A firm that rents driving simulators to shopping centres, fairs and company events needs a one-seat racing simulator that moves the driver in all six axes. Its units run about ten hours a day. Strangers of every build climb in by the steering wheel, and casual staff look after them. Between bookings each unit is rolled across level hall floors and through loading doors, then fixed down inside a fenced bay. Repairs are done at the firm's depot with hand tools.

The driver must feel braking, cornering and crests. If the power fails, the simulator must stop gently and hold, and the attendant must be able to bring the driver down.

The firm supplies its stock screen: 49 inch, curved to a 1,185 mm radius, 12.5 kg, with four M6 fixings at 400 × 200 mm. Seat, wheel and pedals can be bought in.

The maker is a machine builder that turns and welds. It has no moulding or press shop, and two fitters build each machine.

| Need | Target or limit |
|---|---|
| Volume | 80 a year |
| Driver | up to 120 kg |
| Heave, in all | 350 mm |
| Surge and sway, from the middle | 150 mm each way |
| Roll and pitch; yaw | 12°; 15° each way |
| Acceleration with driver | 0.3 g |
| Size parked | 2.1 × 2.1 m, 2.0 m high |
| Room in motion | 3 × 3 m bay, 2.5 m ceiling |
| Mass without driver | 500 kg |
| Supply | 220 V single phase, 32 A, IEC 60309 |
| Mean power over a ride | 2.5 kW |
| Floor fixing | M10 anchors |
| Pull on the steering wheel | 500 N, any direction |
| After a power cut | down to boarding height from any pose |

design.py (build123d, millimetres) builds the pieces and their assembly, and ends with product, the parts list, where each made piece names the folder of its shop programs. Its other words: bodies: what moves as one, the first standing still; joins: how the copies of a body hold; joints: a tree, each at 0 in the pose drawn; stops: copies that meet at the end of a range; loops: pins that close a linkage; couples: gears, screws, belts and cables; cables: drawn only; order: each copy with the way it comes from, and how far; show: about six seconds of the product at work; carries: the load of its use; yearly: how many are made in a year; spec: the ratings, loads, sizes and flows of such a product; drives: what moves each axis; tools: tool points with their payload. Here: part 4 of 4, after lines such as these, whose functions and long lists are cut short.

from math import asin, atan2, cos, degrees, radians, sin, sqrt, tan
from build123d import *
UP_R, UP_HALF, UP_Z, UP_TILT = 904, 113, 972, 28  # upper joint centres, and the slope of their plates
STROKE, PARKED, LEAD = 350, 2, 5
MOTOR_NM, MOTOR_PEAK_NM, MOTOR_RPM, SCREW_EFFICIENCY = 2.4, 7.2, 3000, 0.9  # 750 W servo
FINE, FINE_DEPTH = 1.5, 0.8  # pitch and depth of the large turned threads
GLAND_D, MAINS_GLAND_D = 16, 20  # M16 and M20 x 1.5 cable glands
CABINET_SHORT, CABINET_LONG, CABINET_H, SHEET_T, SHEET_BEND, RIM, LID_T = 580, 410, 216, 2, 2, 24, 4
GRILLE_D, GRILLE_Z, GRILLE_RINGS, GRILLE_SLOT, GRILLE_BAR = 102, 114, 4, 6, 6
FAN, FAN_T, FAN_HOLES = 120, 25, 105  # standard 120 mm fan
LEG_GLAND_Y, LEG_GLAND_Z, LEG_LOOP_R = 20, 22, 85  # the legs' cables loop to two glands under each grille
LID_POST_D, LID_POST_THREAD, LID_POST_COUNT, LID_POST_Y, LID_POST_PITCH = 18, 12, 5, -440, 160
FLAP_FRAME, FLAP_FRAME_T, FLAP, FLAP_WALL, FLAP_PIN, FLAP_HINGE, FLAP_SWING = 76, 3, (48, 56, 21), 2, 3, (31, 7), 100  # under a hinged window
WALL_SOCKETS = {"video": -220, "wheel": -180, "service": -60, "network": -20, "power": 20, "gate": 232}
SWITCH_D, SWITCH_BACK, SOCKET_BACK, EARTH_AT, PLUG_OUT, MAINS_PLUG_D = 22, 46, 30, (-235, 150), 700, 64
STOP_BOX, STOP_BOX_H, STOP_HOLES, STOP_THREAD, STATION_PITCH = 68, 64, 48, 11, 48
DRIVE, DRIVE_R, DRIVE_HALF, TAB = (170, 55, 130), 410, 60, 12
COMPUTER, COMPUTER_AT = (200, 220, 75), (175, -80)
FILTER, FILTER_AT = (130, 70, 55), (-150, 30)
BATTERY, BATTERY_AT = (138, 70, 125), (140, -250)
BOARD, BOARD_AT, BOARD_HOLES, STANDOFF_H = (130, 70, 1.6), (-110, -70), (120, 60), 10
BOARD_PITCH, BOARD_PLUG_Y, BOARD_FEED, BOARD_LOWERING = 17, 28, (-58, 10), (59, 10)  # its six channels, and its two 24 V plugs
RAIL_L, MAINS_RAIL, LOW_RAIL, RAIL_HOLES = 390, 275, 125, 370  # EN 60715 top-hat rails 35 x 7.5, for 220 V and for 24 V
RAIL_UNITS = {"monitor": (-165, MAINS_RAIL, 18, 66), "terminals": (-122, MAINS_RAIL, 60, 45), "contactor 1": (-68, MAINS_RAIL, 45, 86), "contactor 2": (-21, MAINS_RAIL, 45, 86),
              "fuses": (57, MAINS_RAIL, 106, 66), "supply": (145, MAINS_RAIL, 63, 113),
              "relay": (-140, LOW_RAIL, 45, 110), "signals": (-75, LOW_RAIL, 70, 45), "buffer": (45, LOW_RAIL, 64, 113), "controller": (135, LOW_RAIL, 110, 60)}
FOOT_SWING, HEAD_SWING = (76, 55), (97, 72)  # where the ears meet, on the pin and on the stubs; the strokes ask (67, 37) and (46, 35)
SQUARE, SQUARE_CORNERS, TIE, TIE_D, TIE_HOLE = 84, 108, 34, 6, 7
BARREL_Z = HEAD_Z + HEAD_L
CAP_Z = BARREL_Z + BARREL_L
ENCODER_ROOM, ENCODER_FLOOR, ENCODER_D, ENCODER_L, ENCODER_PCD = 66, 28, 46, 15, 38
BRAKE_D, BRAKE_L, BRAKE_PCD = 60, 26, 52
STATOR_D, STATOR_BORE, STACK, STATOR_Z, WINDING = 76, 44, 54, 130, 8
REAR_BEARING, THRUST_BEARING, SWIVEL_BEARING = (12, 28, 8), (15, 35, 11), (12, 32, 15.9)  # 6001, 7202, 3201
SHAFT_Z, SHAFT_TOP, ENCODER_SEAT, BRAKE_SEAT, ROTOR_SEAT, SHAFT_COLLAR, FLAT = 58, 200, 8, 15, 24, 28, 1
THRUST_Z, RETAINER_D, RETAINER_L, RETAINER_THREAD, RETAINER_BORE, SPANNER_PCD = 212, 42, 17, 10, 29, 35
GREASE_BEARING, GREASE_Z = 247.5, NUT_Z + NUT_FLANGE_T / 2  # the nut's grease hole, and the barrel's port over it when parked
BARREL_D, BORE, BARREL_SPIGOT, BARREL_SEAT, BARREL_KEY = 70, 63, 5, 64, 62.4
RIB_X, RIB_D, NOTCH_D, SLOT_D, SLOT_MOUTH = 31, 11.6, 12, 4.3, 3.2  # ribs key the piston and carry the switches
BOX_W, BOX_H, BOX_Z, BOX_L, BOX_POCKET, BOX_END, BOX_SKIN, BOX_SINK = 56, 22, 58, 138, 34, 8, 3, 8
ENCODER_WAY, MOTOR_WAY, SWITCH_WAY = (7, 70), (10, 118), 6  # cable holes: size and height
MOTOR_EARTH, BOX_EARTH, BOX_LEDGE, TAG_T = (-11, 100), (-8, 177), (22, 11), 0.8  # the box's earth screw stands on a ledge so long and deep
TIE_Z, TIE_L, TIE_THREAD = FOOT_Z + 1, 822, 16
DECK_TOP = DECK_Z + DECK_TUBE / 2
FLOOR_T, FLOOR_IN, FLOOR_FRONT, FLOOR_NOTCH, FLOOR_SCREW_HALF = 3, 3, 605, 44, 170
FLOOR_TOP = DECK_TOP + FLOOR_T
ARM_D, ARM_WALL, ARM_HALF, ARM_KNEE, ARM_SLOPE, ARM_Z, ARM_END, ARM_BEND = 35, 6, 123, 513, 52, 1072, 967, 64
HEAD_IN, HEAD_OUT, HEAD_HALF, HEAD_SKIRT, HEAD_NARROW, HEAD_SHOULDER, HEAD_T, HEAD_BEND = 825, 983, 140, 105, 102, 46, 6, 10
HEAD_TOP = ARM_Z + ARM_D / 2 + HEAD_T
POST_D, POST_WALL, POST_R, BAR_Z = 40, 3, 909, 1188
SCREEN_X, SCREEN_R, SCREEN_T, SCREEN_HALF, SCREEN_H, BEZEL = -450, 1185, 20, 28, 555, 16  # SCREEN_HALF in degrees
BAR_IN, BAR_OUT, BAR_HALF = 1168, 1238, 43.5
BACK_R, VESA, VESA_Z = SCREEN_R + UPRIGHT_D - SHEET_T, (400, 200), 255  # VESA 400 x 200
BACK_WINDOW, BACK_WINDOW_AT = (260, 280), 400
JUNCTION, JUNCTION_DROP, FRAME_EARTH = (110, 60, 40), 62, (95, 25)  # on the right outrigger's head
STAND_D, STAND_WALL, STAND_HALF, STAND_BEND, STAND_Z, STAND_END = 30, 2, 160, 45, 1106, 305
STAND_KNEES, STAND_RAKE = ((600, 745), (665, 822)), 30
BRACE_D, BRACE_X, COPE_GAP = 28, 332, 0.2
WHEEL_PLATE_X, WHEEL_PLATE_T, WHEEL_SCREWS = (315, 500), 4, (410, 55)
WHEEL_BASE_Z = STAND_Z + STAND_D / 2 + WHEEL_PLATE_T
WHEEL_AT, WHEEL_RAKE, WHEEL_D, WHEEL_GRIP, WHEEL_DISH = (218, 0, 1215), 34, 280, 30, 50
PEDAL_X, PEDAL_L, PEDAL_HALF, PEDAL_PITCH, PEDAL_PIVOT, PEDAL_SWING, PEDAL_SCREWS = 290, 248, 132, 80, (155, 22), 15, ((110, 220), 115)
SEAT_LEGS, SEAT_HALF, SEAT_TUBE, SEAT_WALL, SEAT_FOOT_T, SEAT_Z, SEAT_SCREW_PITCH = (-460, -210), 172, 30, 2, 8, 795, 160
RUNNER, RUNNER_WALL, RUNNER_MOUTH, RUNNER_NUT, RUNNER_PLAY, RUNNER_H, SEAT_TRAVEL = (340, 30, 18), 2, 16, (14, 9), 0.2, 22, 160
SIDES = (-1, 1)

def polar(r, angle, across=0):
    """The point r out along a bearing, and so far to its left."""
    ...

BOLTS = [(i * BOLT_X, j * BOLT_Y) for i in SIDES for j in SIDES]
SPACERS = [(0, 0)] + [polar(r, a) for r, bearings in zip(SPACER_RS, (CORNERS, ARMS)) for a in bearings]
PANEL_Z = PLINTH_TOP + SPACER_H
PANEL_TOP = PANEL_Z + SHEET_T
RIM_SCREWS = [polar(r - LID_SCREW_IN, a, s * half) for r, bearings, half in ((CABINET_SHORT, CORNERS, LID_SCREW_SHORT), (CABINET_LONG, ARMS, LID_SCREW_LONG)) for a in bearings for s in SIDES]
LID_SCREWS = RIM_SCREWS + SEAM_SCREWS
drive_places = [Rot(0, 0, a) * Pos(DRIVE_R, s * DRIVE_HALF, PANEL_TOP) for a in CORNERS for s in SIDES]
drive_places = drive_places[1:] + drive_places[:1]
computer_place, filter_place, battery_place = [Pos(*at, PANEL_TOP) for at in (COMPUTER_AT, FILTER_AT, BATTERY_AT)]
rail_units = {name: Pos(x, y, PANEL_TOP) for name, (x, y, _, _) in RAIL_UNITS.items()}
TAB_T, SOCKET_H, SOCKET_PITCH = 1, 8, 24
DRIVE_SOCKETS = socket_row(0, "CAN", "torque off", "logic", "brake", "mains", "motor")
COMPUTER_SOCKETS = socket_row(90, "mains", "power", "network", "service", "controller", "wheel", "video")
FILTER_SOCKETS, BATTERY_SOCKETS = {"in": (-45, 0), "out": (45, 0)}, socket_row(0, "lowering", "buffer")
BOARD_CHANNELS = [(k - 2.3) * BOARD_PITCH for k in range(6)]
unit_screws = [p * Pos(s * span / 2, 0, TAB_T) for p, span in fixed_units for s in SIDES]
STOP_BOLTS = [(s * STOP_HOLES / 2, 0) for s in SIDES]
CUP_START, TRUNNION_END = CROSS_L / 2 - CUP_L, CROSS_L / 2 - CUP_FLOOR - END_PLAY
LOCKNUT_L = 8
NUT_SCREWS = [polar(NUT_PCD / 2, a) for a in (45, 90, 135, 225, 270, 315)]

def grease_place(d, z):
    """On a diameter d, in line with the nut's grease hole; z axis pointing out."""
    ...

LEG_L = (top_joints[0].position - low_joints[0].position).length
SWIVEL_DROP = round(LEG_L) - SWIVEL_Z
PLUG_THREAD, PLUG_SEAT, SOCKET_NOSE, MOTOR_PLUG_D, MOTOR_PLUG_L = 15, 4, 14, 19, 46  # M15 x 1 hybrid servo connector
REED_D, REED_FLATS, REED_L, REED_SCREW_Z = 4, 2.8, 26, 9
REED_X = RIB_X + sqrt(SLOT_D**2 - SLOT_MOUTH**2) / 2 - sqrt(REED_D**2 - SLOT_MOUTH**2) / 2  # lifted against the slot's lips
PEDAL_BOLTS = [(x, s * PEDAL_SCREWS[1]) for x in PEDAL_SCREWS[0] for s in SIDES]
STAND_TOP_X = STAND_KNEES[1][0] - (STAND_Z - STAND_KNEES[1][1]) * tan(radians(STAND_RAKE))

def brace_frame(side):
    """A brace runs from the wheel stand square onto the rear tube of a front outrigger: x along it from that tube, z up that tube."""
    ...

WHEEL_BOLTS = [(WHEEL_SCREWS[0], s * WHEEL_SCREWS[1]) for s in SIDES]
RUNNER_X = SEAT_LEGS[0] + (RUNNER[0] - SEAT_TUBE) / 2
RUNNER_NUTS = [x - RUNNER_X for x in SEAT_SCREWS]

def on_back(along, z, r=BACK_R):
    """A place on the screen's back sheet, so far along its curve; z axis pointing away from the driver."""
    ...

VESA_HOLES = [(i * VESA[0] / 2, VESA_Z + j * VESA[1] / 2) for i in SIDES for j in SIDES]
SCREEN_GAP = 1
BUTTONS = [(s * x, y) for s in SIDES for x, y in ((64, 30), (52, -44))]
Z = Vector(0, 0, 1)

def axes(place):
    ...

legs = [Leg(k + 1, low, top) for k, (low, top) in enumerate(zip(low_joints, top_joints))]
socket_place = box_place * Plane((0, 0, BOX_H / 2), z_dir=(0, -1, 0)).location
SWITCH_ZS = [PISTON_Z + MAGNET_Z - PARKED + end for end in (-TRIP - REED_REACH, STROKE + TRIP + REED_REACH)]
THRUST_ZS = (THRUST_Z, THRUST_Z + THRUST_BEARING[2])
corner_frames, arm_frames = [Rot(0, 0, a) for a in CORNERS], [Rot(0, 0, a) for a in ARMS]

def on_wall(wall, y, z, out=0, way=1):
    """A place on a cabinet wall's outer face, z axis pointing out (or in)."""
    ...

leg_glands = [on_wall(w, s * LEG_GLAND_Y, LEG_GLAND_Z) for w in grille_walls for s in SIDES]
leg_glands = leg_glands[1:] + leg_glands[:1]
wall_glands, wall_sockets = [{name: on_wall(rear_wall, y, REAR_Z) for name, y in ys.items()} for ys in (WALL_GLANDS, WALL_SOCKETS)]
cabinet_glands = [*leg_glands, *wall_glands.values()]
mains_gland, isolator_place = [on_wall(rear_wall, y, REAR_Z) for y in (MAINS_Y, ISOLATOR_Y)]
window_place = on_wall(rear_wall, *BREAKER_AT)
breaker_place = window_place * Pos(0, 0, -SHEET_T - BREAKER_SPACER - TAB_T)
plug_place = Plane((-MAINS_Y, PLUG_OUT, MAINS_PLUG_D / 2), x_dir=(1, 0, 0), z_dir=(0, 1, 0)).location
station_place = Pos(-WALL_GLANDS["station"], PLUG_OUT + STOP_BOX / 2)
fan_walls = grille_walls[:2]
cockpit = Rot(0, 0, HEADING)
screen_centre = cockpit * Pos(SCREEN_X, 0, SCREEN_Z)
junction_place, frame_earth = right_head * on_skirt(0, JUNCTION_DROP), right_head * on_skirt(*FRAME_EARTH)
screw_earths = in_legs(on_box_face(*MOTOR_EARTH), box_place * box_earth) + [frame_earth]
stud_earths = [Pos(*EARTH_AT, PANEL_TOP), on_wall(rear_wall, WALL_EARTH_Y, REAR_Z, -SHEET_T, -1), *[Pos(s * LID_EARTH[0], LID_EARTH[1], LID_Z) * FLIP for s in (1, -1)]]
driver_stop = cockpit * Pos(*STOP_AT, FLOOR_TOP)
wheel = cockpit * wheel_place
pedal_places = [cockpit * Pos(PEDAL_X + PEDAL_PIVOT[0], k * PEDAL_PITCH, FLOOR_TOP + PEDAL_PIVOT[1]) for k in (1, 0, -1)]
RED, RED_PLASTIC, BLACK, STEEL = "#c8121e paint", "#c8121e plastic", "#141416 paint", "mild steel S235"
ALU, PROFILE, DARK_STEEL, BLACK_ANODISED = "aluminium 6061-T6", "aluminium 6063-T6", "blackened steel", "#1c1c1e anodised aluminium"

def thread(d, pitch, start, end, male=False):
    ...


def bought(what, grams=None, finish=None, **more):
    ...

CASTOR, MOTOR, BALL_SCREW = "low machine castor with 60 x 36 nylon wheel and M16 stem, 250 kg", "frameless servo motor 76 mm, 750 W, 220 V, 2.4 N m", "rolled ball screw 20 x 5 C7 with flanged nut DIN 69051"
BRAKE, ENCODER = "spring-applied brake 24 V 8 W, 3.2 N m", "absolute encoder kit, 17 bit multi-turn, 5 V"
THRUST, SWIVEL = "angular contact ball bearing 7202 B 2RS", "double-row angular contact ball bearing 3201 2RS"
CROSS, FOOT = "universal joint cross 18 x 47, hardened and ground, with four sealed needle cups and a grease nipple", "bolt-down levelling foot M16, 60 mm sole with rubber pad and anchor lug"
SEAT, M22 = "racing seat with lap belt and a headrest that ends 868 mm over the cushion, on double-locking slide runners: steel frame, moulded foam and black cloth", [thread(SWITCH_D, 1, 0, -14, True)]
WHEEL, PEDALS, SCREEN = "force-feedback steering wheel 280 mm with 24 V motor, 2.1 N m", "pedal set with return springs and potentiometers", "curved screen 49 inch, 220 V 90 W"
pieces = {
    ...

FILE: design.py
    "Mains gland nut": bought("gland locknut M20 x 1.5", 2, "black plastic", threads=[thread(MAINS_GLAND_D, FINE, 0, 5)]),
    "Operator station": bought("emergency stop button with two break contacts, a reset button and a spring-return key switch 24 V 4 A, in a box with cable clamp", 400, "red plastic"),
    "Stop button": bought("emergency stop button in a box with cable clamp, two break contacts", 180, "red plastic", threads=[thread(4, 0.7, (x, y, 0), (x, y, STOP_THREAD)) for x, y in STOP_BOLTS]),
    "Isolator": bought("two-pole rotary isolator switch 250 V 40 A, 22 mm", 120, "black plastic", threads=M22),
    "Video socket": bought("HDMI feed-through socket, 22 mm", 20, "black plastic", threads=M22),
    "USB socket": bought("USB feed-through socket, 22 mm", 20, "black plastic", threads=M22),
    "Network socket": bought("RJ45 feed-through socket, 22 mm", 20, "black plastic", threads=M22),
    "Gate socket": bought("four-pole keyed socket for the fence's gate switch, 22 mm", 20, "black plastic", threads=M22),
    "Power button": bought("push button 24 V, 22 mm", 20, "black plastic", threads=M22),
    "Switch nut": bought("locking ring M22 x 1", 4, "black plastic", threads=[thread(SWITCH_D, 1, 0, 6)]),
    "Mains plug": bought("earthed mains plug IEC 60309, 230 V 32 A", 230, "#23508f plastic"),
    "Earth tag": bought("ring terminal M4", 0.25, "brass"),
    "Toothed washer": bought("toothed lock washer DIN 6798 M4", 0.2, "zinc steel"),
    "Cross": bought(CROSS, 70, "steel", material="case-hardening steel 16MnCr5"),
    "Needle cup": bought(CROSS, 15, "steel", material="bearing steel 100Cr6"),
    "Circlip": bought("circlip DIN 472 18 x 1", 0.8, DARK_STEEL, material="spring steel"),
    "Key": bought("parallel key DIN 6885 A 4 x 4 x 16", 2, "steel", material="steel C45"),
    "Stator": bought(MOTOR, 1250, "copper"),
    "Rotor": bought(MOTOR, 400, "steel"),
    "Brake body": bought(BRAKE, 400, DARK_STEEL),
    "Brake disc": bought(BRAKE, 50, "steel"),
    "Encoder head": bought(ENCODER, 35, "black plastic"),
    "Encoder disc": bought(ENCODER, 10, "steel"),
    "Thrust bearing inner ring": bought(THRUST, 17, "steel"),
    "Thrust bearing outer ring": bought(THRUST, 28, "steel"),
    "Swivel bearing inner ring": bought(SWIVEL, 20, "steel"),
    "Swivel bearing outer ring": bought(SWIVEL, 38, "steel"),
    "Locknut": bought("bearing locknut M15 x 1, self-locking", 18, DARK_STEEL, threads=[thread(15, 1, 0, LOCKNUT_L)]),
    "Ball screw": bought(BALL_SCREW, 1300, "steel", threads=[thread(15, 1, 0, THRUST_Z - SHAFT_TOP + 1, True)]),
    "Ball nut": bought(BALL_SCREW, 340, "steel"),
    "Grease plug": bought("blanking plug M6 x 3", 2, "zinc steel", threads=[thread(6, 1, 0, -3, True)]),
    "Breather": bought("sintered breather M5", 2, DARK_STEEL, threads=[thread(5, 0.8, 0, -4, True)]),
    "Wiper": bought("metal-cased rod wiper 35 x 45 x 7/10", 10, "black rubber", material="rubber NBR"),
    "Grommet": bought("push-in cable grommet for a 6 mm hole", 0.25, "black rubber", material="rubber EPDM"),
    "Magnet": bought("neodymium bar magnet 20 x 6 x 3, N35, magnetised along its length", 2.7, "chrome"),
    "Limit switch": bought("drop-in reed switch for a 4 mm slot, 24 V, break contact, opens at 6 mT", 1, "black plastic", threads=[thread(2, 0.4, *[(s * REED_FLATS / 2, 0, REED_SCREW_Z) for s in SIDES])]),
    "Motor socket": bought("keyed hybrid panel socket M15, 4 power poles 20 A and 12 signal poles", 25, "black plastic", threads=[thread(GLAND_D, FINE, 0, -BOX_END, True), thread(PLUG_THREAD, 1, PLUG_SEAT, SOCKET_NOSE, True)]),
    "Motor plug": bought("keyed hybrid cable plug M15 with cable clamp, 4 power poles 20 A and 12 signal poles", 35, "black plastic", threads=[thread(PLUG_THREAD, 1, 0, SOCKET_NOSE - PLUG_SEAT + 0.5)]),
    "Anchor plug": bought("snap-in blanking plug for a 25 mm hole", 1.5, RED_PLASTIC, material="LDPE"),
    "Tube plug": bought("ribbed end plug for 30 x 2 tube", 5, RED_PLASTIC, material="LDPE"),
    "Seat": bought(SEAT, 15500, "#1b1b1c fabric"),
    "Seat slide": bought(SEAT, 1300, BLACK, material=STEEL),
    "Seat runner": bought(SEAT, 420, BLACK, material=STEEL, threads=[thread(8, 1.25, (x, 0, 0), (x, 0, RUNNER_NUT[1])) for x in RUNNER_NUTS]),
    "Lap belt": bought(SEAT, 450, "#1b1b1c fabric"),
    "Wheel base": bought(WHEEL, 1700, "#151617 plastic", threads=[thread(6, 1, (x, y, 0), (x, y, 14)) for x, y in WHEEL_BOLTS]),
    "Wheel spokes": bought(WHEEL, 300, "aluminium"),
    "Wheel rim": bought(WHEEL, 450, "#1d1d1b leather"),
    "Wheel button": bought(WHEEL, 2, "red plastic"),
    "Pedal base": bought(PEDALS, 2300, "#131316 plastic", threads=[thread(6, 1, (x, y, 0), (x, y, 14)) for x, y in PEDAL_BOLTS]),
    "Pedal": bought(PEDALS, 250, "stainless steel"),
    "Screen case": bought(SCREEN, 8500, "#17181a plastic", threads=[thread(6, 1, *(on_back(a, z - SCREEN_GAP, r).position for r in (BACK_R, BACK_R - 14))) for a, z in VESA_HOLES]),
    "Screen panel": bought(SCREEN, 4000, "#8996a0 plastic"),
    "Junction box": bought("junction box with sockets for mains, 24 V and the stop circuit, and HDMI and USB feed-throughs", 350, "black plastic"),
    **{name: bought(what, finish=DARK_STEEL) for name, what in {
        "Foot bolt": "ISO4762 M8x30", "Head bolt": "ISO4762 M8x20", "Seat screw": "ISO4762 M8x16", "Cockpit screw": "ISO4762 M6x12", "Panel screw": "ISO4762 M4x8", "Nut screw": "ISO4762 M6x20",
        "Brake screw": "ISO4762 M4x35", "Box screw": "ISO4762 M4x20", "Unit screw": "ISO4762 M4x6", "Junction screw": "ISO4762 M4x8", "Stop screw": "ISO4762 M4x12", "Encoder screw": "ISO4762 M3x20", "Board screw": "ISO4762 M3x6",
        "Window screw": "ISO7380 M4x12", "Rail screw": "ISO4762 M4x8", "Bar screw": "ISO10642 M5x16", "Runner screw": "ISO4762 M8x10",
        "Set screw": "ISO4026 M6x8", "Switch screw": "ISO4026 M2x3", "Tie nut": "ISO10511 M6", "Swivel nut": "ISO10511 M12x1", "Steady clip": "DIN6799 9"}.items()},
    **{name: bought(what) for name, what in {
        "Floor screw": "ISO7380 M4x8", "Clinch nut": "CLINCH M4", "Foot nut": "ISO4035 M16", "Fan nut": "ISO4032 M4", "Fan stud": "STUD M4x35", "Earth stud": "STUD M4x12", "Earth nut": "ISO4032 M4", "Earth screw": "ISO4762 M4x8", "Board standoff": "STANDOFF M3x10",
        "Rear bearing inner ring": "BEARING 6001", "Rear bearing outer ring": "BEARING 6001"}.items()},
    "Lid screw": bought("ISO7380 M4x12", finish=RED),
    "Lid washer": bought("NYLON M4", finish=RED_PLASTIC),
    "Cabinet gland": bought("GLAND M16", finish=RED_PLASTIC),
}


# ================================================================ bodies, joins, joints and the order of assembly
def several(name, count, first=1):
    return [f"{name}-{k}" for k in range(first, first + count)]


def put(names, way=Z, travel=60, **more):
    return {"put": [names] if isinstance(names, str) else names, "from": way, "travel": travel, **more}


def led(names, *moves):
    """Put in along several straight moves, listed from its place outward."""
    return {"put": [names] if isinstance(names, str) else names, "path": list(moves)}


def first(names):
    return {"put": [names] if isinstance(names, str) else names}


def group(name, *steps):
    return {"group": name, "steps": list(steps)}


def joined(how, names, *others):
    return [[name, other, how] for name in ([names] if isinstance(names, str) else names) for other in others]


bodies, joins, joints, loops, couples, drives, order = {"base": ["Plinth-1"], "cockpit": []}, [], [], [], [], [], []
out_of = {name: [axes(f)[0] for f in frames] for name, frames in (("corner", corner_frames), ("arm", arm_frames))}
forward, left, _ = axes(cockpit)

# The base is MIG welded and coated; then come its feet and the electrics. Clinch nuts and studs are pressed in before the coat.
long_walls, steps = ["Side wall-1", "Rear wall-1", "Side wall-2"], ["Step-1", "Step-2", "Vented step-1"]
joins += joined("weld", several("Corner beam", 3) + several("Side beam", 3) + several("Joint pad", 6) + several("Lid post", LID_POST_COUNT) + several("Grille wall", 3) + long_walls + steps, "Plinth-1")
for k in range(3):
    joins += joined("weld", [f"Side beam-{k + 1}"], f"Corner beam-{k + 1}", f"Corner beam-{(k + 1) % 3 + 1}")
    joins += joined("weld", [long_walls[k]], f"Grille wall-{k + 1}", f"Grille wall-{(k + 1) % 3 + 1}", steps[k])
    joins += joined("weld", f"Foot boss-{k + 1}", f"Corner beam-{k + 1}") + joined("weld", several("Foot boss", 2, 4 + 2 * k), f"Side beam-{k + 1}")
joins += [[f"Joint pad-{k + 1}", f"Corner beam-{(k + 1) // 2 % 3 + 1}", "weld"] for k in range(6)]
on_rails = [["Mains monitor-1", "Terminal block-1", *several("Contactor", 2), "Fuse holder-1", "Power supply-1"], ["Safety relay-1", "Signal terminals-1", "Buffer module-1", "Motion controller-1"]]
walls, panel_nuts = several("Grille wall", 3) + long_walls, several("Clinch nut", len(unit_screws), len(RIM_SCREWS) + 1)
joins += joined("snap", on_rails[0], "DIN rail-1") + joined("snap", on_rails[1], "DIN rail-2") + joined("press", several("Board standoff", 4) + panel_nuts, "Electrical panel-1")
joins += [[f"Fan stud-{k + 1}", f"Grille wall-{k // 2 + 1}", "press"] for k in range(4)] + [[f"Clinch nut-{k + 1}", walls[k // 2], "press"] for k in range(len(RIM_SCREWS))]
joins += [[f"Earth stud-{k}", sheet, "press"] for k, sheet in enumerate(("Electrical panel-1", "Rear wall-1", *several("Cabinet lid", 2)), 1)]
joins += joined("snap", "Breaker-1", "Breaker rail-1") + [[f"Anchor plug-{k + 1}", steps[k // 2], "snap"] for k in range(6)] + joined("glue", "Lid gasket-1", "Lid bar-1", *walls)
bodies["breaker flap"] = ["Window flap-1"]
joints.append({"name": "breaker flap", "type": "hinge", "on": "base", "moves": "breaker flap", "at": (window_place * Pos(0, *FLAP_HINGE)).position, "axis": -axes(window_place)[0], "range": [0, FLAP_SWING], "holds_by": "hand"})


def earthed(k, *moves):
    """On an earth stud: the toothed washer bites into a land that was masked from the coat; then come tag and nut."""
    return [led(name, *moves) for name in (f"Toothed washer-{k + len(screw_earths)}", f"Earth tag-{k + len(screw_earths)}", f"Earth nut-{k}")]


def earth_screw(k):
    """The same under a screw, whose thread is left bare and dry."""
    return [f"{piece}-{k}" for piece in ("Toothed washer", "Earth tag", "Earth screw")]


order += [first("Plinth-1"), put(several("Corner beam", 3), -Z), put(several("Side beam", 3), -Z), put(several("Joint pad", 6), -Z), put(several("Foot boss", 9), -Z), put(several("Lid post", LID_POST_COUNT))]
wall_studs = {"Grille wall-1": several("Fan stud", 2), "Grille wall-2": several("Fan stud", 2, 3), "Rear wall-1": ["Earth stud-2"]}
for k, (wall, way) in enumerate(zip(walls, out_of["corner"] + out_of["arm"])):
    studs = [put(wall_studs[wall], way, 40)] if wall in wall_studs else []
    order += [group(f"wall {k + 1}", first(wall), put(several("Clinch nut", 2, 2 * k + 1), -Z, 230), *studs), put(f"@wall {k + 1}", *((Z, 250) if k < 3 else (way, 150)))]
order += [*[put(name, way, 150) for name, way in zip(steps, out_of["arm"])], *[put([f"Castor fork-{k}", f"Castor wheel-{k}"], -Z) for k in (1, 2, 3)]]
for k in range(1, 7):
    order += [group(f"foot {k}", first([f"Levelling foot-{k}", f"Foot pad-{k}"]), put(f"Foot nut-{k}")), put(f"@foot {k}", -Z)]
for gland, nut, place in zip(several("Cabinet gland", len(cabinet_glands)) + ["Mains gland-1"], several("Gland nut", len(cabinet_glands)) + ["Mains gland nut-1"], cabinet_glands + [mains_gland]):
    order += [put(gland, axes(place)[2], 12), led(nut, axes(place)[2] * -60, Z * 260)]
order += [put(several("Panel spacer", len(SPACERS)), Z, 30),
          group("panel", first("Electrical panel-1"), put(several("Board standoff", 4) + panel_nuts + ["Earth stud-1"], -Z, 20), *earthed(1, Z * 15), put("Brake board-1"), put(several("Board screw", 4)),
                put(several("Servo drive", 6) + ["Computer-1", "Mains filter-1", "Battery-1", *several("DIN rail", 2)]), put(several("Unit screw", len(unit_screws)), Z, 20), put(sum(on_rails, []))),
          put("@panel", Z, 260), put(several("Panel screw", len(SPACERS)), Z, 20), *earthed(2, out_of["arm"][1] * -40, Z * 150)]
for k in (0, 1):
    way = out_of["corner"][k]
    order += [put(f"Fan-{k + 1}", -way, 36), put(several("Fan nut", 2, 2 * k + 1), -way, 12)]
order += [put(["Isolator-1", "Video socket-1", *several("USB socket", 2), "Network socket-1", "Power button-1", "Gate socket-1"], out_of["arm"][1]),
          led(several("Switch nut", 1 + len(WALL_SOCKETS)), out_of["arm"][1] * -60, Z * 150), put(["Mains plug-1", "Operator station-1"])]
rearward = out_of["arm"][1]
order += [group("breaker", first("Breaker rail-1"), put(several("Breaker spacer", 2), rearward, 20), put(several("Rail screw", 2), -rearward, 15), put("Breaker-1", rearward, 70)), led("@breaker", rearward * -48, Z * 150),
          put(["Window frame-1", "Window flap-1"], rearward, 30), put(several("Window screw", 2), rearward, 30),
          put("Lid bar-1"), put(several("Bar screw", LID_POST_COUNT), Z, 25), put("Lid gasket-1"), put(several("Anchor plug", 6), Z, 15)]


def threaded(name, at, bore, out):
    """A cross goes into a yoke without its cups: one trunnion deep into its bore, and then the other is swung in."""
    return {**led(name, out * 5.5 - bore * 2.5, out * 3.2 - bore * 7, out * 45), "turn": {"at": at + bore * 12 - out * 13, "axis": out.cross(bore), "angle": 23.5}}


def cupped(n, bore):
    """Two cups are pressed onto their trunnions, and a circlip goes in behind each."""
    return [put(f"{piece}-{n + k}", bore * s, travel) for piece, travel in (("Needle cup", 16), ("Circlip", 6)) for k, s in enumerate(SIDES)]


def cardan(n, name, flange, cross, yoke):
    """On the bench, joint n is closed in its flange, and then in the leg's yoke."""
    pin, stub, _ = axes(cross)
    return [group(f"cardan {n}", first(name), threaded(f"Cross-{n}", cross.position, pin, axes(flange)[2]), *cupped(4 * n - 3, pin)),
            threaded(f"@cardan {n}", cross.position, stub if stub.dot(axes(flange)[2]) > 0 else -stub, axes(yoke)[2]), *cupped(4 * n - 1, stub)]


def cups(n):
    """A yoke's two cups, from number n, with their circlips."""
    return several("Needle cup", 2, n) + several("Circlip", 2, n)


# In the legs and the cockpit, every thread without a lock nut gets threadlocker, save the earth screws and the plugs.
# A leg is finished on the bench with both its joints, and its box is wired before it is screwed on.
# The base stands on trestles while the legs are bolted on from below; a jig props them until the cockpit is on
LEG_FORCE = 2000 * 3.14 * SCREW_EFFICIENCY / LEAD  # N for each N m of the motor
for leg in legs:
    k, up, down = leg.number, leg.along, -leg.along
    face, side, _ = axes(leg.frame)

    def one(*names):
        return [f"{name}-{k}" for name in names]

    def each(name, count):
        return several(name, count, count * (k - 1) + 1)

    bodies["cockpit"] += one("Flange yoke") + cups(4 * (k + 6) - 3) + each("Head bolt", 4)
    bodies[f"foot cross {k}"] = one("Cross")
    bodies[f"cylinder {k}"] = (one("Barrel", "Foot yoke", "Rear housing", "Encoder head", "Rear bearing outer ring", "Brake body", "Motor housing", "Stator", "Bearing head", "Bearing retainer", "Grease plug", "Lower buffer", "Striker",
                                   "Front cap", "Guide bush", "Wiper", "Breather", "Motor plug", "Motor socket", "Terminal box", "Grommet") + cups(4 * k - 1) + earth_screw(2 * k - 1) + earth_screw(2 * k) + each("Encoder screw", 2) + each("Brake screw", 3)
                               + each("Thrust bearing outer ring", 2) + each("Limit switch", 2) + each("Switch screw", 2) + each("Tie rod", 4) + each("Tie nut", 4) + each("Box screw", 2))
    bodies[f"screw {k}"] = one("Ball screw", "Key", "Rotor shaft", "Rotor", "Set screw", "Brake disc", "Encoder disc", "Rear bearing inner ring", "Locknut", "Steady bush", "Steady clip") + each("Thrust bearing inner ring", 2)
    bodies[f"rod {k}"] = one("Rod", "Piston", "Ball nut", "Magnet", "Upper buffer", "Rod end", "Swivel bearing inner ring", "Swivel nut") + each("Guide shoe", 2) + each("Nut screw", len(NUT_SCREWS))
    bodies[f"rod yoke {k}"] = one("Rod yoke", "Swivel collar", "Swivel bearing outer ring") + cups(4 * (k + 6) - 1)
    bodies[f"head cross {k}"] = [f"Cross-{k + 6}"]

    for yoke, n in zip(one("Base yoke", "Foot yoke", "Flange yoke", "Rod yoke"), (4 * k - 3, 4 * k - 1, 4 * (k + 6) - 3, 4 * (k + 6) - 1)):
        joins += joined("press", several("Needle cup", 2, n), yoke) + joined("snap", several("Circlip", 2, n), yoke)
    # Bearing seats (k5 on the shafts, H6 in the housings) are drawn at their nominal size
    joins += [[*one(a, b), "press"] for a, b in (("Rear bearing inner ring", "Rotor shaft"), ("Steady bush", "Ball screw"), ("Guide bush", "Front cap"), ("Wiper", "Front cap"))]
    joins += [[*one(a, b), "snap"] for a, b in (("Steady clip", "Ball screw"), ("Grommet", "Terminal box"))]
    # Retaining compound holds the round seats, and of the brake disc only its splined hub
    joins += [[*one(a, b), "glue"] for a, b in (("Stator", "Motor housing"), ("Rotor", "Rotor shaft"), ("Encoder disc", "Rotor shaft"), ("Brake disc", "Rotor shaft"), ("Magnet", "Piston"), ("Lower buffer", "Bearing head"), ("Striker", "Lower buffer"), ("Upper buffer", "Piston"))]

    def hinge(name, on, moves, at, axis, swing=None, lean=0):
        """A Cardan hinge swings to both sides of straight, and is drawn leaning."""
        return {"name": f"{name} {k}", "type": "hinge", "on": on, "moves": moves, "at": at, "axis": axis, **({"range": [round(s * swing - lean) for s in SIDES]} if swing else {})}

    def leaning(flange, way):
        x, y, z = (way.dot(axis) for axis in axes(flange))
        return degrees(atan2(x, z)), degrees(asin(y))

    foot_lean, head_lean = leaning(leg.low, up), leaning(leg.top, down)
    joints += [hinge("foot pin", "base", f"foot cross {k}", leg.foot, leg.foot_pin, FOOT_SWING[0], foot_lean[0]), hinge("foot stub", f"foot cross {k}", f"cylinder {k}", leg.foot, leg.foot_stub, FOOT_SWING[1], foot_lean[1]),
               {"name": f"leg {k}", "type": "slide", "on": f"cylinder {k}", "moves": f"rod {k}", "at": leg.foot + up * CAP_Z, "axis": up, "range": [-PARKED, STROKE - PARKED]},
               hinge("screw", f"cylinder {k}", f"screw {k}", leg.foot + up * THRUST_ZS[1], up), hinge("swivel", f"rod {k}", f"rod yoke {k}", leg.head - up * (SWIVEL_DROP - SWIVEL_BEARING[2] / 2), up),
               hinge("head stub", f"rod yoke {k}", f"head cross {k}", leg.head, leg.head_stub, HEAD_SWING[1], head_lean[1])]
    if k == 1:
        joints.append(hinge("head pin", "head cross 1", "cockpit", leg.head, leg.head_pin, HEAD_SWING[0], -head_lean[0]))
    else:  # the cross closes the loop in both of the flange's cups
        loops += [{"between": [f"head cross {k}", "cockpit"], "at": leg.head + leg.head_pin * s * (CUP_START + TRUNNION_END) / 2, "axis": leg.head_pin} for s in SIDES]
    couples.append({"follows": f"screw {k}", "drive": f"leg {k}", "ratio": -360 / LEAD, "between": one("Ball screw", "Ball nut"), "unit": True})
    # With its driver, a leg carries 550 N standing and 2,300 N at the end of sway at 0.4 g; the brake holds 4,000 N.
    drives.append({"joint": f"leg {k}", "by": one("Stator", "Rotor"), "rated": round(MOTOR_NM * LEG_FORCE, -1), "peak": round(MOTOR_PEAK_NM * LEG_FORCE, -1), "speed": MOTOR_RPM * LEAD / 60, "brake": True})

    order += [
        group(f"leg {k}",
              group(f"spindle {k}", first(one("Ball screw", "Ball nut")),
                    group(f"piston {k}", first(one("Piston")), *[put(name, face * s, 40) for name, s in zip(each("Guide shoe", 2), (1, -1))], put(one("Magnet"), face, 8)), put(f"@piston {k}", up, 480),
                    put(each("Nut screw", len(NUT_SCREWS)), down, 25), put(one("Steady bush"), up, 25), put(one("Steady clip"), -face, 20), put(one("Rod"), up, 410), put(one("Upper buffer"), up, 480)),
              first(f"@spindle {k}"),
              group(f"head {k}", first(one("Bearing head")), *[put([f"Thrust bearing {ring} ring-{n}" for ring in ("inner", "outer")], down, 45) for n in (2 * k, 2 * k - 1)],
                    put(one("Lower buffer"), up, 20), put(one("Striker"), up, 20)),
              put(f"@head {k}", down, 130), put(one("Locknut"), down, 45), led(one("Key"), side * 4, down * 30), put(one("Bearing retainer"), down, 45),
              group(f"rotor {k}", first(one("Rotor shaft")), put(one("Rotor"), down, 130)), put(f"@rotor {k}", down, 35), put(one("Set screw"), face, 15),
              group(f"stator {k}", first(one("Motor housing")), put(one("Stator"), up, 80), *[put(name, face, 10) for name in earth_screw(2 * k - 1)]), put(f"@stator {k}", down, 145),
              group(f"brake {k}", first(one("Rear housing")), put(one("Rear bearing inner ring", "Rear bearing outer ring"), up, 15), put(one("Brake body", "Brake disc"), up, 20), put(each("Brake screw", 3), up, 40)),
              put(f"@brake {k}", down, 70), put(one("Encoder head", "Encoder disc"), down, 35), put(each("Encoder screw", 2), down, 25), put(one("Foot yoke"), down, 20),
              group(f"barrel {k}", first(one("Barrel")), put(each("Limit switch", 2), face, 12, turn={"at": (leg.frame * Pos(REED_X, 0)).position, "axis": up, "angle": 90}),
                    put(each("Switch screw", 2), face, 10), put(one("Grease plug"), axes(leg.frame * grease_place(BARREL_D, GREASE_Z))[2], 10)), put(f"@barrel {k}", up, 650),
              group(f"cap {k}", first(one("Front cap")), put(one("Guide bush"), down, 50), put(one("Wiper"), up, 10), put(one("Breather"), side, 10)), put(f"@cap {k}", up, 90),
              put(each("Tie rod", 4), up, TIE_L), put(each("Tie nut", 4), up, 15),
              put(one("Rod end"), up, 25), group(f"swivel {k}", first(one("Swivel collar")), put(one("Swivel bearing inner ring", "Swivel bearing outer ring"), up, 20)), put(f"@swivel {k}", up, 40),
              put(one("Swivel nut"), up, 20), put(one("Rod yoke"), up, 36),
              *cardan(k + 6, f"Flange yoke-{k}", leg.top, leg.head_cross, leg.rod_yoke), *cardan(k, f"Base yoke-{k}", leg.low, leg.foot_cross, leg.foot_yoke),
              group(f"box {k}", first(one("Terminal box")), put(one("Motor socket"), down, 12), put(one("Grommet"), up, 12), *[put(name, -face, 15) for name in earth_screw(2 * k)]),
              put(f"@box {k}", face, 25), put(each("Box screw", 2), face, 30)),
        put(f"@leg {k}"), put(each("Foot bolt", 4), -Z, 35), put(one("Motor plug"), down, 14)]

# The cockpit's frame is MIG welded and coated, fitted out on a stand, and then lowered on the legs.
ring = ["Deck nose-1", "Deck flank-1", "Deck side-1", "Deck back-1", "Deck side-2", "Deck flank-2"]
crossmembers, braces, screen_frame = ["Seat crossmember-1", "Pedal crossmember-1"], ["Left brace-1", "Right brace-1"], ["Left upright-1", "Right upright-1", "Screen back-1"]
joins += [[a, b, "weld"] for a, b in zip(ring, ring[1:] + ring[:1])]
joins += joined("weld", crossmembers[0], *several("Deck side", 2)) + joined("weld", crossmembers[1], *several("Deck flank", 2)) + joined("weld", several("Deck rail", 2), *crossmembers)
head_caps = ["Head cap-1", "Right head cap-1", "Head cap-2"]
for k, tube in enumerate(("Deck back-1", "Deck flank-2", "Deck flank-1")):
    joins += joined("weld", several("Outrigger tube", 2, 2 * k + 1), tube, head_caps[k]) + joined("weld", several("Joint plate", 2, 2 * k + 1), head_caps[k])
joins += [[f"Joint plate-{k}", f"Outrigger tube-{k}", "weld"] for k in range(1, 7)]
joins += joined("weld", several("Stand tube", 2), "Deck nose-1", "Wheel plate-1") + joined("weld", braces[0], "Stand tube-1", "Outrigger tube-6") + joined("weld", braces[1], "Stand tube-2", "Outrigger tube-3")
joins += [[f"Screen post-{k}", other, "weld"] for k in (1, 2) for other in (head_caps[k], "Screen bar-1")] + joined("weld", screen_frame, "Screen bar-1") + joined("weld", screen_frame[:2], "Screen back-1")
joins += joined("weld", several("Seat rail", 2), *several("Seat bar", 2)) + [[f"Tube plug-{k}", f"Stand tube-{k}", "press"] for k in (1, 2)]
joins += [[f"Seat leg-{k + 1}", other, "weld"] for k in range(4) for other in (f"Seat foot-{k + 1}", f"Seat rail-{k % 2 + 1}")]
steering, pedals = ["Wheel spokes-1", "Wheel rim-1", *several("Wheel button", len(BUTTONS))], several("Pedal", 3)
bodies["cockpit"] += (ring + crossmembers + braces + screen_frame + head_caps + ["Wheel plate-1", "Screen bar-1", "Floor-1", "Wheel base-1", "Pedal base-1", "Stop button-1", "Screen case-1", "Screen panel-1", "Junction box-1", *earth_screw(len(screw_earths))]
                      + [name for piece, count in {"Deck rail": 2, "Outrigger tube": 6, "Joint plate": 6, "Stand tube": 2, "Tube plug": 2, "Screen post": 2, "Floor screw": 8, "Seat rail": 2, "Seat bar": 2, "Seat leg": 4,
                                                   "Seat foot": 4, "Seat screw": 4, "Seat runner": 2, "Runner screw": 4, "Cockpit screw": 10, "Junction screw": 2, "Stop screw": 2}.items() for name in several(piece, count)])
# The wheel's middle is 776 mm ahead of the backrest at the shoulders with the seat right back, for boarding, and 616 mm with it right forward; the runners latch every 10 mm.
bodies["seat"] = ["Seat slide-1", "Seat-1", "Lap belt-1"]
joints.append({"name": "seat", "type": "slide", "on": "cockpit", "moves": "seat", "at": (cockpit * Pos(RUNNER_X, 0, SEAT_Z + RUNNER[2])).position, "axis": forward, "range": [0, SEAT_TRAVEL], "holds_by": ["Seat runner-1", "Seat slide-1"]})
stops = [{"joint": "seat", "at": end, "between": ["Seat slide-1", "Seat runner-1"]} for end in (0, SEAT_TRAVEL)]
bodies["steering wheel"] = steering
joints.append({"name": "steering", "type": "hinge", "on": "cockpit", "moves": "steering wheel", "at": (wheel * Pos(0, 0, -WHEEL_DISH - 30)).position, "axis": axes(wheel)[2], "range": [-450, 450]})
drives.append({"joint": "steering", "by": ["Wheel base-1", "Wheel spokes-1"], "rated": 1.4, "peak": 2.1, "speed": 1200})
# What holds a pedal up is its return spring and stop inside the bought set
for name, pedal, place in zip(("clutch", "brake", "throttle"), pedals, pedal_places):
    bodies[f"{name} pedal"] = [pedal]
    joints.append({"name": name, "type": "hinge", "on": "cockpit", "moves": f"{name} pedal", "at": place.position, "axis": left, "range": [0, PEDAL_SWING], "holds_by": ["Pedal base-1", pedal]})

FLOOR_TILT = 25
order += [
    group("cockpit", first(ring[0]), *[put(name) for name in ring[1:]], put(crossmembers), put(several("Deck rail", 2)),
          *[put(several("Outrigger tube", 2, 2 * k + 1), out_of["arm"][k]) for k in range(3)], put(head_caps, Z, 120), *[put(f"Joint plate-{leg.number}", axes(leg.top)[2]) for leg in legs],
          *[put(name, axes(cockpit * brace_frame(s)[0].location)[0], 30) for name, s in zip(braces, (1, -1))], *[put(f"Stand tube-{k}", left * -s, 40) for k, s in ((1, 1), (2, -1))], put("Wheel plate-1"),
          put(several("Screen post", 2)), put("Screen bar-1"), put("Screen back-1"), put(screen_frame[:2]),
          put("Floor-1", Z * sin(radians(FLOOR_TILT)) - forward * cos(radians(FLOOR_TILT)), 1500, turn={"at": (cockpit * Pos(FLOOR_FRONT, 0, DECK_TOP)).position, "axis": left, "angle": FLOOR_TILT}),
          put(several("Floor screw", 8), Z, 15), put(several("Tube plug", 2), -forward, 20),
          put(["Pedal base-1", *pedals], Z, 30), put(several("Cockpit screw", 4, 3), -Z),
          put(["Wheel base-1", *steering], -forward, 60), put(several("Cockpit screw", 2), -Z, 20), put("Stop button-1"), put(several("Stop screw", 2), -Z),
          put(["Screen case-1", "Screen panel-1"], Z, 420), *[put(f"Cockpit screw-{7 + k}", axes(screen_centre * on_back(*at))[2], 20) for k, at in enumerate(VESA_HOLES)],
          *[put(names, out_of["arm"][1]) for names in ("Junction box-1", several("Junction screw", 2), *earth_screw(len(screw_earths)))],
          group("seat", first("Seat rail-1"), put(several("Seat bar", 2)), put("Seat rail-2"), put(several("Seat leg", 4), -Z), put(several("Seat foot", 4), -Z), put(bodies["seat"] + several("Seat runner", 2)), put(several("Runner screw", 4), -Z, 50)),
          put("@seat", Z, 400), put(several("Seat screw", 4), -Z)),
    put("@cockpit", Z, 120),
    *[led(f"Head bolt-{4 * leg.number - 3 + k}", axes(leg.top)[2] * 50, axes(leg.top)[1] * (5 * y)) for leg in legs for k, (_, y) in enumerate(BOLTS)]]

# The lid's halves go in last, between the front legs, and come out the same way with the cockpit parked.
LID_LIFT = 270
for k, side in ((1, 1), (2, -1)):
    order += [group(f"lid {k}", first(f"Cabinet lid-{k}"), put(f"Earth stud-{k + 2}", Z, 15), *earthed(k + 2, Z * -15)),
              led(f"@lid {k}", Z * LID_LIFT, Vector(-side * CABINET_SHORT / 2, 0, 0), out_of["corner"][0] * 1300)]
# A nylon washer under each head seals the screw's hole.
order += [led(f"{piece}-{k}", Z * 15, Vector(-x, -y, 0), out_of["corner"][0] * 1300) for k, (x, y) in enumerate(LID_SCREWS, 1) for piece in ("Lid washer", "Lid screw")]


# ================================================================ cables
BEND = 3.3  # bend radius, in diameters

def cable(d, body, *corners, finish="black rubber"):
    """A cable through corner points, bent round each of them; among the corners, a body's name carries those after it, and a number is their radius."""
    marked, radius = [], BEND * d
    for corner in corners:
        if isinstance(corner, str):
            body = corner
        elif isinstance(corner, (int, float)):
            radius = corner
        else:
            marked.append((body, corner.position if isinstance(corner, Location) else Vector(corner), radius))
    ways = [(b - a).normalized() for (_, a, _), (_, b, _) in zip(marked, marked[1:])]
    through = [[*marked[0][:2], ways[0]]]
    for (before, _, _), (body, corner, radius), come, go in zip(marked, marked[1:], ways, ways[1:]):
        half = radians(come.get_angle(go)) / 2
        back, middle = radius * tan(half), corner + (go - come).normalized() * radius * (1 / cos(half) - 1)
        through += [[before, corner - come * back, come], *[[body, middle, (come + go).normalized()]] * (half > 0.9), [body, corner + go * back, go]]
    return {"d": d, "finish": finish, "through": through + [[*marked[-1][:2], ways[-1]]]}


def level(place, z):
    """Plumb over a place, at the height z."""
    return Vector(place.position.X, place.position.Y, z)


def link(d, a, b, z, *past, **finish):
    """In the cabinet: up from one terminal, across at the height z, round any (x, y) corners, and down to the other."""
    return cable(d, "base", a, level(a, z), *[(x, y, z) for x, y in past], level(b, z), b, **finish)


def inward(place, end, *past):
    """Corners from a place on the rear wall: straight in, across, and down to a terminal."""
    turn = place * Pos(0, 0, -70)
    return [turn, *[(x, y, turn.position.Z) for x, y in past], level(end, turn.position.Z), end]


def terminal(unit, side, along=0):
    """On the shoulder of a rail unit."""
    return rail_units[unit] * Pos(along, side * 32, RAIL_UNITS[unit][3] * 0.7)


def sockets(place, size, named):
    return {name: place * Pos(x, y, size[2] + SOCKET_H) for name, (x, y) in named.items()}


def socket(drive, name, along=0):
    return sockets(drive_places[drive - 1], DRIVE, DRIVE_SOCKETS)[name] * Pos(along, 0)


def chain(d, name, z, **finish):
    """From drive to drive, all round the cabinet."""
    return [link(d, socket(a, name, 5), socket(b, name, -5), z, **finish) for a, b in zip(ROUND, ROUND[1:])]


def along(place, *zs, x=0):
    return [place * Pos(x, 0, z) for z in zs]


# Rails
#   220 V, 32 A, in 4 mm2: plug - isolator - breaker - filter - terminals. From there, fused at 4 A: computer (1.4 A), screen (0.4 A), 24 V supply (0.9 A) and mains monitor;
#     and through two contactors in series the fuse holder, whence each drive has its own 10 A fuse and 1.5 mm2 lead (5 A, 15 A peak).
#     All six at their rated 750 W take 25 A; the breaker bears their joint peak of 90 A for over 3 s. It is reset and tested from outside, under its flap.
#   311 V: inside each drive only. No two links are joined, so a drive's neutral carries what its fuse passes, and pulling the fuse takes it off the mains.
#     A link's capacitors take the 12 J of a stop, and its own 60 W resistor the 110 W of a down stroke, which lasts half the time at most.
#   Earth, in 4 mm2: the cord's green and yellow core passes the isolator unswitched and ends on the earth terminals.
#     From there, panel, welded base and each lid half have a stud; each motor, each terminal box and the cockpit's frame have a screw.
#   24 V, 10 A, of which 7.3 A are drawn: supply - signal terminals, fused there: fans 0.3 A, steering wheel 1.8 A; and supply - buffer, which charges the battery with 0.5 A.
#   24 V buffered, 10 A, of which 4.7 A are drawn: buffer - signal terminals, fused there: controller 0.3 A, safety relay with two contactor coils 0.6 A, brakes 2 A, drives' logic 1.8 A.
#   24 V for lowering, 2 A: battery's second outlet - signal terminals - key switch in the operator's station - signal terminals - brake board;
#     and from the same terminal to the buffer's cold-start input and the controller's lowering input.
#   5 V, 0.1 A: each drive feeds its own encoder.
# Loads and inputs
#   Stator k (5 A, 15 A peak), both earths, encoder k and both limit switches: leads to the motor socket, then plug and hybrid cable to drive k.
#     Each drive keeps its leg within the stroke by the encoder. Should a limit switch open, it stops the leg at 0.3 g, short of the buffer, and halts the others over CAN.
#   Brake k (0.33 A): the same cable, passed on at the drive to channel k of the brake board, which the drive's output releases.
#   Both stop buttons, the fence's gate switch and the key switch's break contacts, in series on two channels: safety relay. Its instant contact has the controller
#     ramp the cockpit to rest at 0.3 g, in 0.2 s at most; 0.5 s later it opens both channels of every drive's torque-off input, both contactors and the brake board's feed.
#     It closes again only on the operator's reset button, and only if both contactors' mirror contacts show them open.
#   Mains monitor: in a power cut, or when the breaker trips, one contact starts the same ramp in the controller and the other opens the stop circuit.
#     Wheel and fans go off, the buffered rail stays up, the slowing motors feed their own links, and the brakes close at rest.
#   Key switch: while it is held, the battery feeds the brake board, the controller and the drives' logic. The drives give no torque, and their dynamic brakes short the motors.
#     By the encoders, the controller has the drives release only the longest of the legs that sink, at about 25 mm/s. It brakes a leg that lengthens or reaches
#     its parked length, and all six if the cockpit strays 300 mm from the middle.
#   Fans: always on. Controller: CANopen to the drives, Ethernet to the computer, whose power button, network port and a spare USB port are on the rear wall.
#   Cockpit: four leads tied to leg 3 (mains with earth; 24 V with the driver's stop button; HDMI; USB) end in the junction box. HDMI and USB are ready-made
#     leads, plugged at both ends, from the computer to the screen and to the wheel; the pedals plug into the wheel.
# A cable of several cores is drawn to one terminal; cable ties, and the slack that is folded into the terminal boxes, are left out
EARTH, GREY = {"finish": "#7fae1e plastic"}, {"finish": "grey plastic"}
BOARD_TOP, LOW_RUN, SAFE_RUN, MAINS_RUN, MOTOR_RUN, BUS_RUN, BRAKE_RUN = PANEL_Z + STANDOFF_H + BOARD[2] + 7, 266, 298, 310, 320, 328, 335
filter_at, computer_at, battery_at = sockets(filter_place, FILTER, FILTER_SOCKETS), sockets(computer_place, COMPUTER, COMPUTER_SOCKETS), sockets(battery_place, BATTERY, BATTERY_SOCKETS)
breaker_out, beside_rails = breaker_place * Pos(0, -42, 35), -RAIL_L / 2 - 20
on_board = Pos(*BOARD_AT, BOARD_TOP)
ROUND = (4, 5, 6, 1, 2, 3)  # the drives, as they stand round the cabinet
BETWEEN_POSTS = {k: [(0, LID_POST_Y + gap * LID_POST_PITCH)] for k, gap in ((1, 1.5), (2, 2.5), (3, 2.5))}  # where these drives' brake leads cross the lid's seam
cord_turn, station_turn = mains_gland * Pos(0, 0, 195), wall_glands["station"] * Pos(0, 0, 195)
cables = [
    # mains
    cable(13, "base", plug_place, level(cord_turn, plug_place.position.Z), cord_turn, mains_gland * Pos(0, 0, -92), *along(isolator_place, -92, -SWITCH_BACK, x=5)),
    *[cable(4, "base", *[isolator_place * Pos(0, y, -depth) for y in (SWITCH_D / 2 - 1.5, 52)], level(top, isolator_place.position.Z + 52), top, **GREY)
      for depth, top in ((30, breaker_place * Pos(-9, 42, 33)), (40, breaker_place * Pos(9, 42, 23)))],
    cable(10, "base", breaker_out, level(breaker_out, PANEL_TOP + 40), *[(beside_rails, y, PANEL_TOP + 40) for y in (breaker_out.position.Y, LOW_RAIL)], (beside_rails, LOW_RAIL, LOW_RUN - 12),
          level(filter_at["in"], LOW_RUN - 12), filter_at["in"], **GREY),
    link(10, filter_at["out"], terminal("terminals", -1, 20), LOW_RUN - 24, **GREY),
    link(10, terminal("terminals", 1, 22), terminal("contactor 1", -1), LOW_RUN - 16, **GREY),
    link(10, terminal("contactor 1", 1), terminal("contactor 2", -1), LOW_RUN - 16, **GREY),
    link(10, terminal("contactor 2", 1), terminal("fuses", -1, -30), LOW_RUN - 16, **GREY),
    *[link(8, terminal("fuses", 1, (k - 2.5) * 17.5), socket(drive, "mains"), MAINS_RUN, *[(-90, 230)] * (drive == 6), **GREY) for k, drive in enumerate(ROUND)],
    link(5, terminal("terminals", -1, -8), terminal("monitor", 1), LOW_RUN - 40, **GREY),
    link(6, terminal("terminals", 1, 12), terminal("supply", 1), LOW_RUN, **GREY),
    link(6, terminal("terminals", -1, 8), computer_at["mains"], LOW_RUN, **GREY),
    # earth
    link(4, isolator_place * Pos(5, -6.5, -SWITCH_BACK - 4), terminal("terminals", -1, -16), LOW_RUN - 16, **EARTH),
    link(4, terminal("terminals", -1, -24), stud_earths[0] * Pos(0, 6, TAG_T), LOW_RUN - 36, **EARTH),
    cable(4, "base", *along(stud_earths[1], TAG_T, 60, x=-6), level(terminal("terminals", 1, -26), stud_earths[1].position.Z), terminal("terminals", 1, -26), **EARTH),
    # 24 V
    link(5, terminal("supply", -1), terminal("buffer", 1, 16), LOW_RUN),
    link(5, terminal("supply", -1, -20), terminal("signals", 1, 16), LOW_RUN + 6),
    link(5, terminal("buffer", 1, -16), terminal("signals", 1, 28), LOW_RUN),
    link(6, battery_at["buffer"], terminal("buffer", -1), SAFE_RUN),
    link(5, battery_at["lowering"], terminal("signals", -1, 19), SAFE_RUN + 5),
    link(4, terminal("signals", -1, -30), on_board * Pos(*BOARD_LOWERING), LOW_RUN - 40),
    link(3, terminal("signals", 1, 8), terminal("buffer", 1), LOW_RUN + 12),
    link(3, terminal("signals", 1, -7), terminal("controller", 1, -48), LOW_RUN + 22),
    link(5, terminal("signals", 1, -14), socket(ROUND[0], "logic", -5), MOTOR_RUN),
    *chain(5, "logic", MOTOR_RUN),
    link(4, terminal("signals", -1, 28), terminal("controller", -1, -40), LOW_RUN),
    link(4, terminal("signals", -1, -10), terminal("relay", -1), LOW_RUN - 20),
    # stop circuit
    cable(7, "base", station_place * Pos(0, -STOP_BOX / 2, STOP_BOX_H / 2), level(station_turn, STOP_BOX_H / 2), station_turn, *inward(wall_glands["station"], terminal("signals", 1, -28))),
    cable(5, "base", wall_sockets["gate"] * Pos(0, 0, -SOCKET_BACK), *inward(wall_sockets["gate"], terminal("relay", 1, -9))),
    link(4, terminal("monitor", -1, -4), terminal("relay", 1, -18), LOW_RUN - 20),
    link(4, terminal("monitor", -1, 4), terminal("controller", 1, -30), SAFE_RUN - 8, (0, LOW_RAIL + 50)),
    link(4, terminal("signals", -1, -20), terminal("relay", -1, 9), LOW_RUN - 28),
    link(4, terminal("relay", -1, 18), terminal("controller", -1, -20), LOW_RUN + 6),
    *[link(5, terminal("relay", 1, 9 * k), terminal(f"contactor {k}", -1, -14), LOW_RUN) for k in (1, 2)],
    link(4, terminal("relay", -1, -9), on_board * Pos(*BOARD_FEED), LOW_RUN - 20),
    link(4, terminal("relay", 1), socket(ROUND[0], "torque off", -5), SAFE_RUN),
    *chain(4, "torque off", SAFE_RUN),
    *[link(3, socket(k, "brake", 5 * s), on_board * Pos(x, s * BOARD_PLUG_Y), BRAKE_RUN + 2 * s, *BETWEEN_POSTS.get(k, [])) for k, x in enumerate(BOARD_CHANNELS, 1) for s in SIDES],
    # signals
    link(5, computer_at["controller"], terminal("controller", -1, 30), LOW_RUN - 16),
    link(5, terminal("controller", -1), socket(ROUND[0], "CAN", -5), BUS_RUN),
    *chain(5, "CAN", BUS_RUN),
    *[cable(d, "base", wall_sockets[name] * Pos(0, 0, -SOCKET_BACK), *inward(wall_sockets[name], computer_at[name])) for name, d in (("video", 6), ("wheel", 5), ("service", 5), ("network", 5), ("power", 3))]]
# The operator's station stands outside the fence that keeps 3 x 3 m clear round the machine; its 3 m lead and the mains cord are drawn short, and the fence with its gate switch is the site's
for stud_place, along_rail in zip(stud_earths[2:], (-10, -18)):  # slack enough to raise a lid half and undo its nut
    tag, end = stud_place * Pos(0, -5.5, TAG_T), terminal("terminals", 1, along_rail)
    behind_rail = end * Pos(0, 28)
    cables.append(cable(3, "base", tag, level(tag, PANEL_TOP + 12), level(behind_rail, PANEL_TOP + 12), level(behind_rail, LOW_RUN - 50), level(end, LOW_RUN - 50), end, **EARTH))
for k, wall in enumerate(fan_walls):
    lead, feed = on_wall(wall, -44, GRILLE_Z + 48, -SHEET_T - FAN_T, -1), terminal("signals", -1, 10 * k)
    cables.append(cable(3, "base", *along(lead, 0, 300), level(feed, lead.position.Z), feed))

# A leg's drag-chain cable hangs in a loop of 225 mm, which no pose within the controller's limits bends tighter than 60 mm radius.
BOX_AXIS, SOCKET_Z = SQUARE / 2 + BOX_H / 2, BOX_Z + BOX_END
for leg, gland in zip(legs, leg_glands):
    body, motor = f"cylinder {leg.number}", socket(leg.number, "motor")
    plug_end, rise = leg.frame * socket_place * Pos(0, 0, PLUG_SEAT + MOTOR_PLUG_L), gland * Pos(0, 0, -45)

    def lead(d, *corners, **finish):
        return cable(d, body, *[leg.frame * Pos(*corner) for corner in corners], **finish)

    on_tag, (across, tag_z) = SQUARE / 2 + 1.5 * TAG_T, MOTOR_EARTH
    cables += [
        cable(9, body, plug_end, "base", LEG_LOOP_R, plug_end * Pos(0, 0, 75), gland * Pos(0, 0, LEG_LOOP_R), BEND * 9, rise, level(rise, MOTOR_RUN), level(motor, MOTOR_RUN), motor, finish=RED_PLASTIC),
        lead(3, (STATOR_BORE / 2 + 6, -1, MOTOR_WAY[1] + 2.5), (BOX_AXIS + 3, -1, MOTOR_WAY[1]), (BOX_AXIS + 3, -1, SOCKET_Z)),
        lead(2, (BRAKE_D / 2, 2, MOTOR_WAY[1] - 3), (BOX_AXIS, 2, MOTOR_WAY[1] - 2), (BOX_AXIS, 2, SOCKET_Z)),
        lead(2.5, (ENCODER_D / 2, 0, ENCODER_WAY[1]), (BOX_AXIS - 7, 0, ENCODER_WAY[1]), (BOX_AXIS - 7, 14, ENCODER_WAY[1] + 36), (BOX_AXIS, -5, ENCODER_WAY[1] + 36), (BOX_AXIS, -5, SOCKET_Z)),
        lead(2, (on_tag, across, tag_z - 4), (on_tag, across, tag_z - 12), (BOX_AXIS - 3, -5, SOCKET_Z + 8), (BOX_AXIS - 3, -5, SOCKET_Z), **EARTH),
        lead(2, (on_tag, across, tag_z + 4), (on_tag, across, tag_z + 20), *[(SQUARE / 2 + BOX_LEDGE[1] - 1.5 * TAG_T, BOX_EARTH[0], BOX_EARTH[1] - z) for z in (20, 4)], **EARTH)]
    for s, x, z in zip(SIDES, (RIB_X, RIB_X + 3), SWITCH_ZS):
        way = SQUARE / 2 + BOX_H / 4 + 0.8 * s
        over = [(RIB_X, z - 30), (x, z - 50)] * (s > 0)  # the upper switch's wires pass over the lower switch
        corners = [(RIB_X, z - REED_L / 2), *over, (x, BARREL_Z + 40 + 3 * s), (way, BARREL_Z + 12 + s), (way, SOCKET_Z)]
        cables += [lead(1.2, *[(x, 0.7 * pole, z) for x, z in corners]) for pole in SIDES]

# The cockpit's four leads climb the back of leg 3 side by side, and hang from its cap in a loop that allows for the stroke.
tied, head = legs[2].frame * Rot(0, 0, 90), arm_frames[1]
junction_x, junction_z, junction_end = HEAD_OUT + JUNCTION[2] / 2, HEAD_TOP - JUNCTION_DROP, -JUNCTION[0] / 2
for d, aside, wall, end in ((6, -12, wall_sockets["video"], None), (5, -4, wall_sockets["wheel"], None), (8, 4, wall_glands["cockpit mains"], terminal("terminals", 1)), (7, 13, wall_glands["cockpit control"], terminal("signals", 1))):
    start = inward(wall, end)[::-1] if end else [wall * Pos(0, 0, 4)]
    cables.append(cable(d, "base", *start, wall * Pos(0, 0, 190 + aside), head * Pos(680 + aside, -420, 190),
                        "cylinder 3", *[tied * Pos(out + d / 2, aside, z) for out, z in ((43, 120), (43, BARREL_Z + 20), (36, BARREL_Z + 90), (36, CAP_Z - 40))], head * Pos(935 + aside, -240, 840),
                        head * Pos(965 + aside, -250, 690), "cockpit", *[head * Pos(junction_x + aside, y, z) for y, z in ((-ARM_HALF - 15, 690), (-ARM_HALF - 15, junction_z + 16), (junction_end, junction_z + 16))]))

screen_socket = screen_centre * Rot(0, 0, -degrees(BACK_WINDOW_AT / BACK_R))
for d, aside in ((7, 0), (6, 8)):  # the screen's mains and HDMI leads
    out = BAR_OUT + 6 + aside
    cables.append(cable(d, "cockpit", *[head * Pos(junction_x + aside, 0, z) for z in (junction_z + JUNCTION[1] / 2, BAR_Z + 6)], *[screen_centre * Pos(*polar(out, a), -6) for a in (-37, -31, -25)],
                        screen_socket * Pos(out + 6, 0, -6), screen_socket * Pos(out + 6, 0, 120 + 2 * aside), screen_socket * Pos(SCREEN_R + SCREEN_T, 0, 120 + 2 * aside)))
cables.append(cable(3, "cockpit", junction_place * Pos(40, JUNCTION[1] / 2, 8), junction_place * Pos(40, JUNCTION_DROP - FRAME_EARTH[1] + 6, 8), frame_earth * Pos(-4.5, 0, 1.5), **EARTH))

# The wheel's 24 V and USB leads are tied along the right brace, the stop button's down the outrigger; the pedals' lead runs down the right tube of the wheel stand.
brace_place, brace_l = cockpit * brace_frame(-1)[0].location, brace_frame(-1)[1]
wheel_front = cockpit * Pos(WHEEL_PLATE_X[1] - 20, 0, WHEEL_BASE_Z + 12)
on_floor = FLOOR_TOP + 4
to_wheel = [[head * Pos(670, -92 + up, 887 + up), *[brace_place * Pos(x, -BRACE_D / 2 - 4, 7 + up) for x in (60, brace_l - 90)], *[cockpit * Pos(360 + 2 * up, y, WHEEL_BASE_Z + 20) for y in (-215, -120)]] for up in (0, 6)]
to_stop = [head * Pos(670, -100, 880), head * Pos(535, -100, on_floor + 2), head * Pos(400, -100, on_floor), driver_stop * Pos(STOP_BOX, 0, 4), driver_stop * Pos(STOP_BOX / 2, 0, 10)]
for d, aside, end in ((5, 6, to_wheel[0]), (5, 12, to_wheel[1]), (4, 0, to_stop)):
    out, under = junction_x + aside - 4, UP_Z - 12 + aside
    cables.append(cable(d, "cockpit", *[head * Pos(out, y, junction_z - 10) for y in (junction_end, -76)], head * Pos(out, -76, under), head * Pos(HEAD_IN - 10, -76, under), head * Pos(765, -ARM_HALF + 8, under), *end))
pedal_front, beside = cockpit * Pos(PEDAL_X + PEDAL_L, -100, FLOOR_TOP + 20), -STAND_HALF - STAND_D / 2 - 2
cables.append(cable(4, "cockpit", wheel_front * Pos(2, -90), wheel_front * Pos(35, -90), cockpit * Pos(STAND_TOP_X + 25, beside - 4, STAND_Z + 12), cockpit * Pos(STAND_KNEES[1][0], beside, STAND_KNEES[1][1]),
                    cockpit * Pos(STAND_KNEES[0][0] - 12, beside - 4, STAND_KNEES[0][1]), pedal_front * Pos(28, -70), pedal_front * Pos(28, 0), pedal_front))


def pose(seconds, surge=0, sway=0, heave=185, roll=0, pitch=0, yaw=0, **hand_and_feet):
    hips = cockpit * Pos(-225, 0, UP_Z)
    moved = hips * Pos(surge, sway, heave) * Rot(roll, pitch, yaw) * hips.inverse()
    strokes = {f"leg {leg.number}": round(((moved * leg.top).position - leg.foot).length - LEG_L, 1) for leg in legs}
    return {"move": {**strokes, **hand_and_feet}, "seconds": seconds}


product = {
    "name": "Six-axis motion racing simulator",
    "yearly": 80,
    "pieces": pieces, "bodies": bodies, "joins": joins, "joints": joints, "stops": stops, "loops": loops, "couples": couples, "drives": drives, "cables": cables, "order": order,
    # Whatever the six strokes, the legs clear the cabinet by 7 mm. The controller keeps the cockpit within 215 of surge, 185 of sway, 14 degrees of roll, 15 of pitch,
    # 18 of yaw and 0.35 g; there they clear it by 50 mm, and a foot lifts only from 0.43 g. A stop on the brakes pulls 1.5 kN at a foot, so the site sets an M10 anchor
    # in each lug: drill, anchor and socket go straight down through step, plinth and side beam
    "tools": [{"on": "Seat-1", "at": (cockpit * Pos(-300, 0, 1050)).position, "payload_kg": 120}],
    "carries": [{"on": ["Seat-1"], "newtons": 1200}],
    "show": [pose(0.8), pose(0.6, surge=50, pitch=-9, throttle=PEDAL_SWING), pose(1.1, surge=-50, pitch=9, throttle=0, brake=PEDAL_SWING),
             pose(1.1, sway=40, roll=7, yaw=3, brake=0, steering=120), pose(1.2, sway=-40, roll=-7, yaw=-3, steering=-120), pose(1.2, heave=320, steering=0), pose(1.4, heave=0)],
    "spec": {"grams": 410000, "volts": 220, "watts": 2500},
}
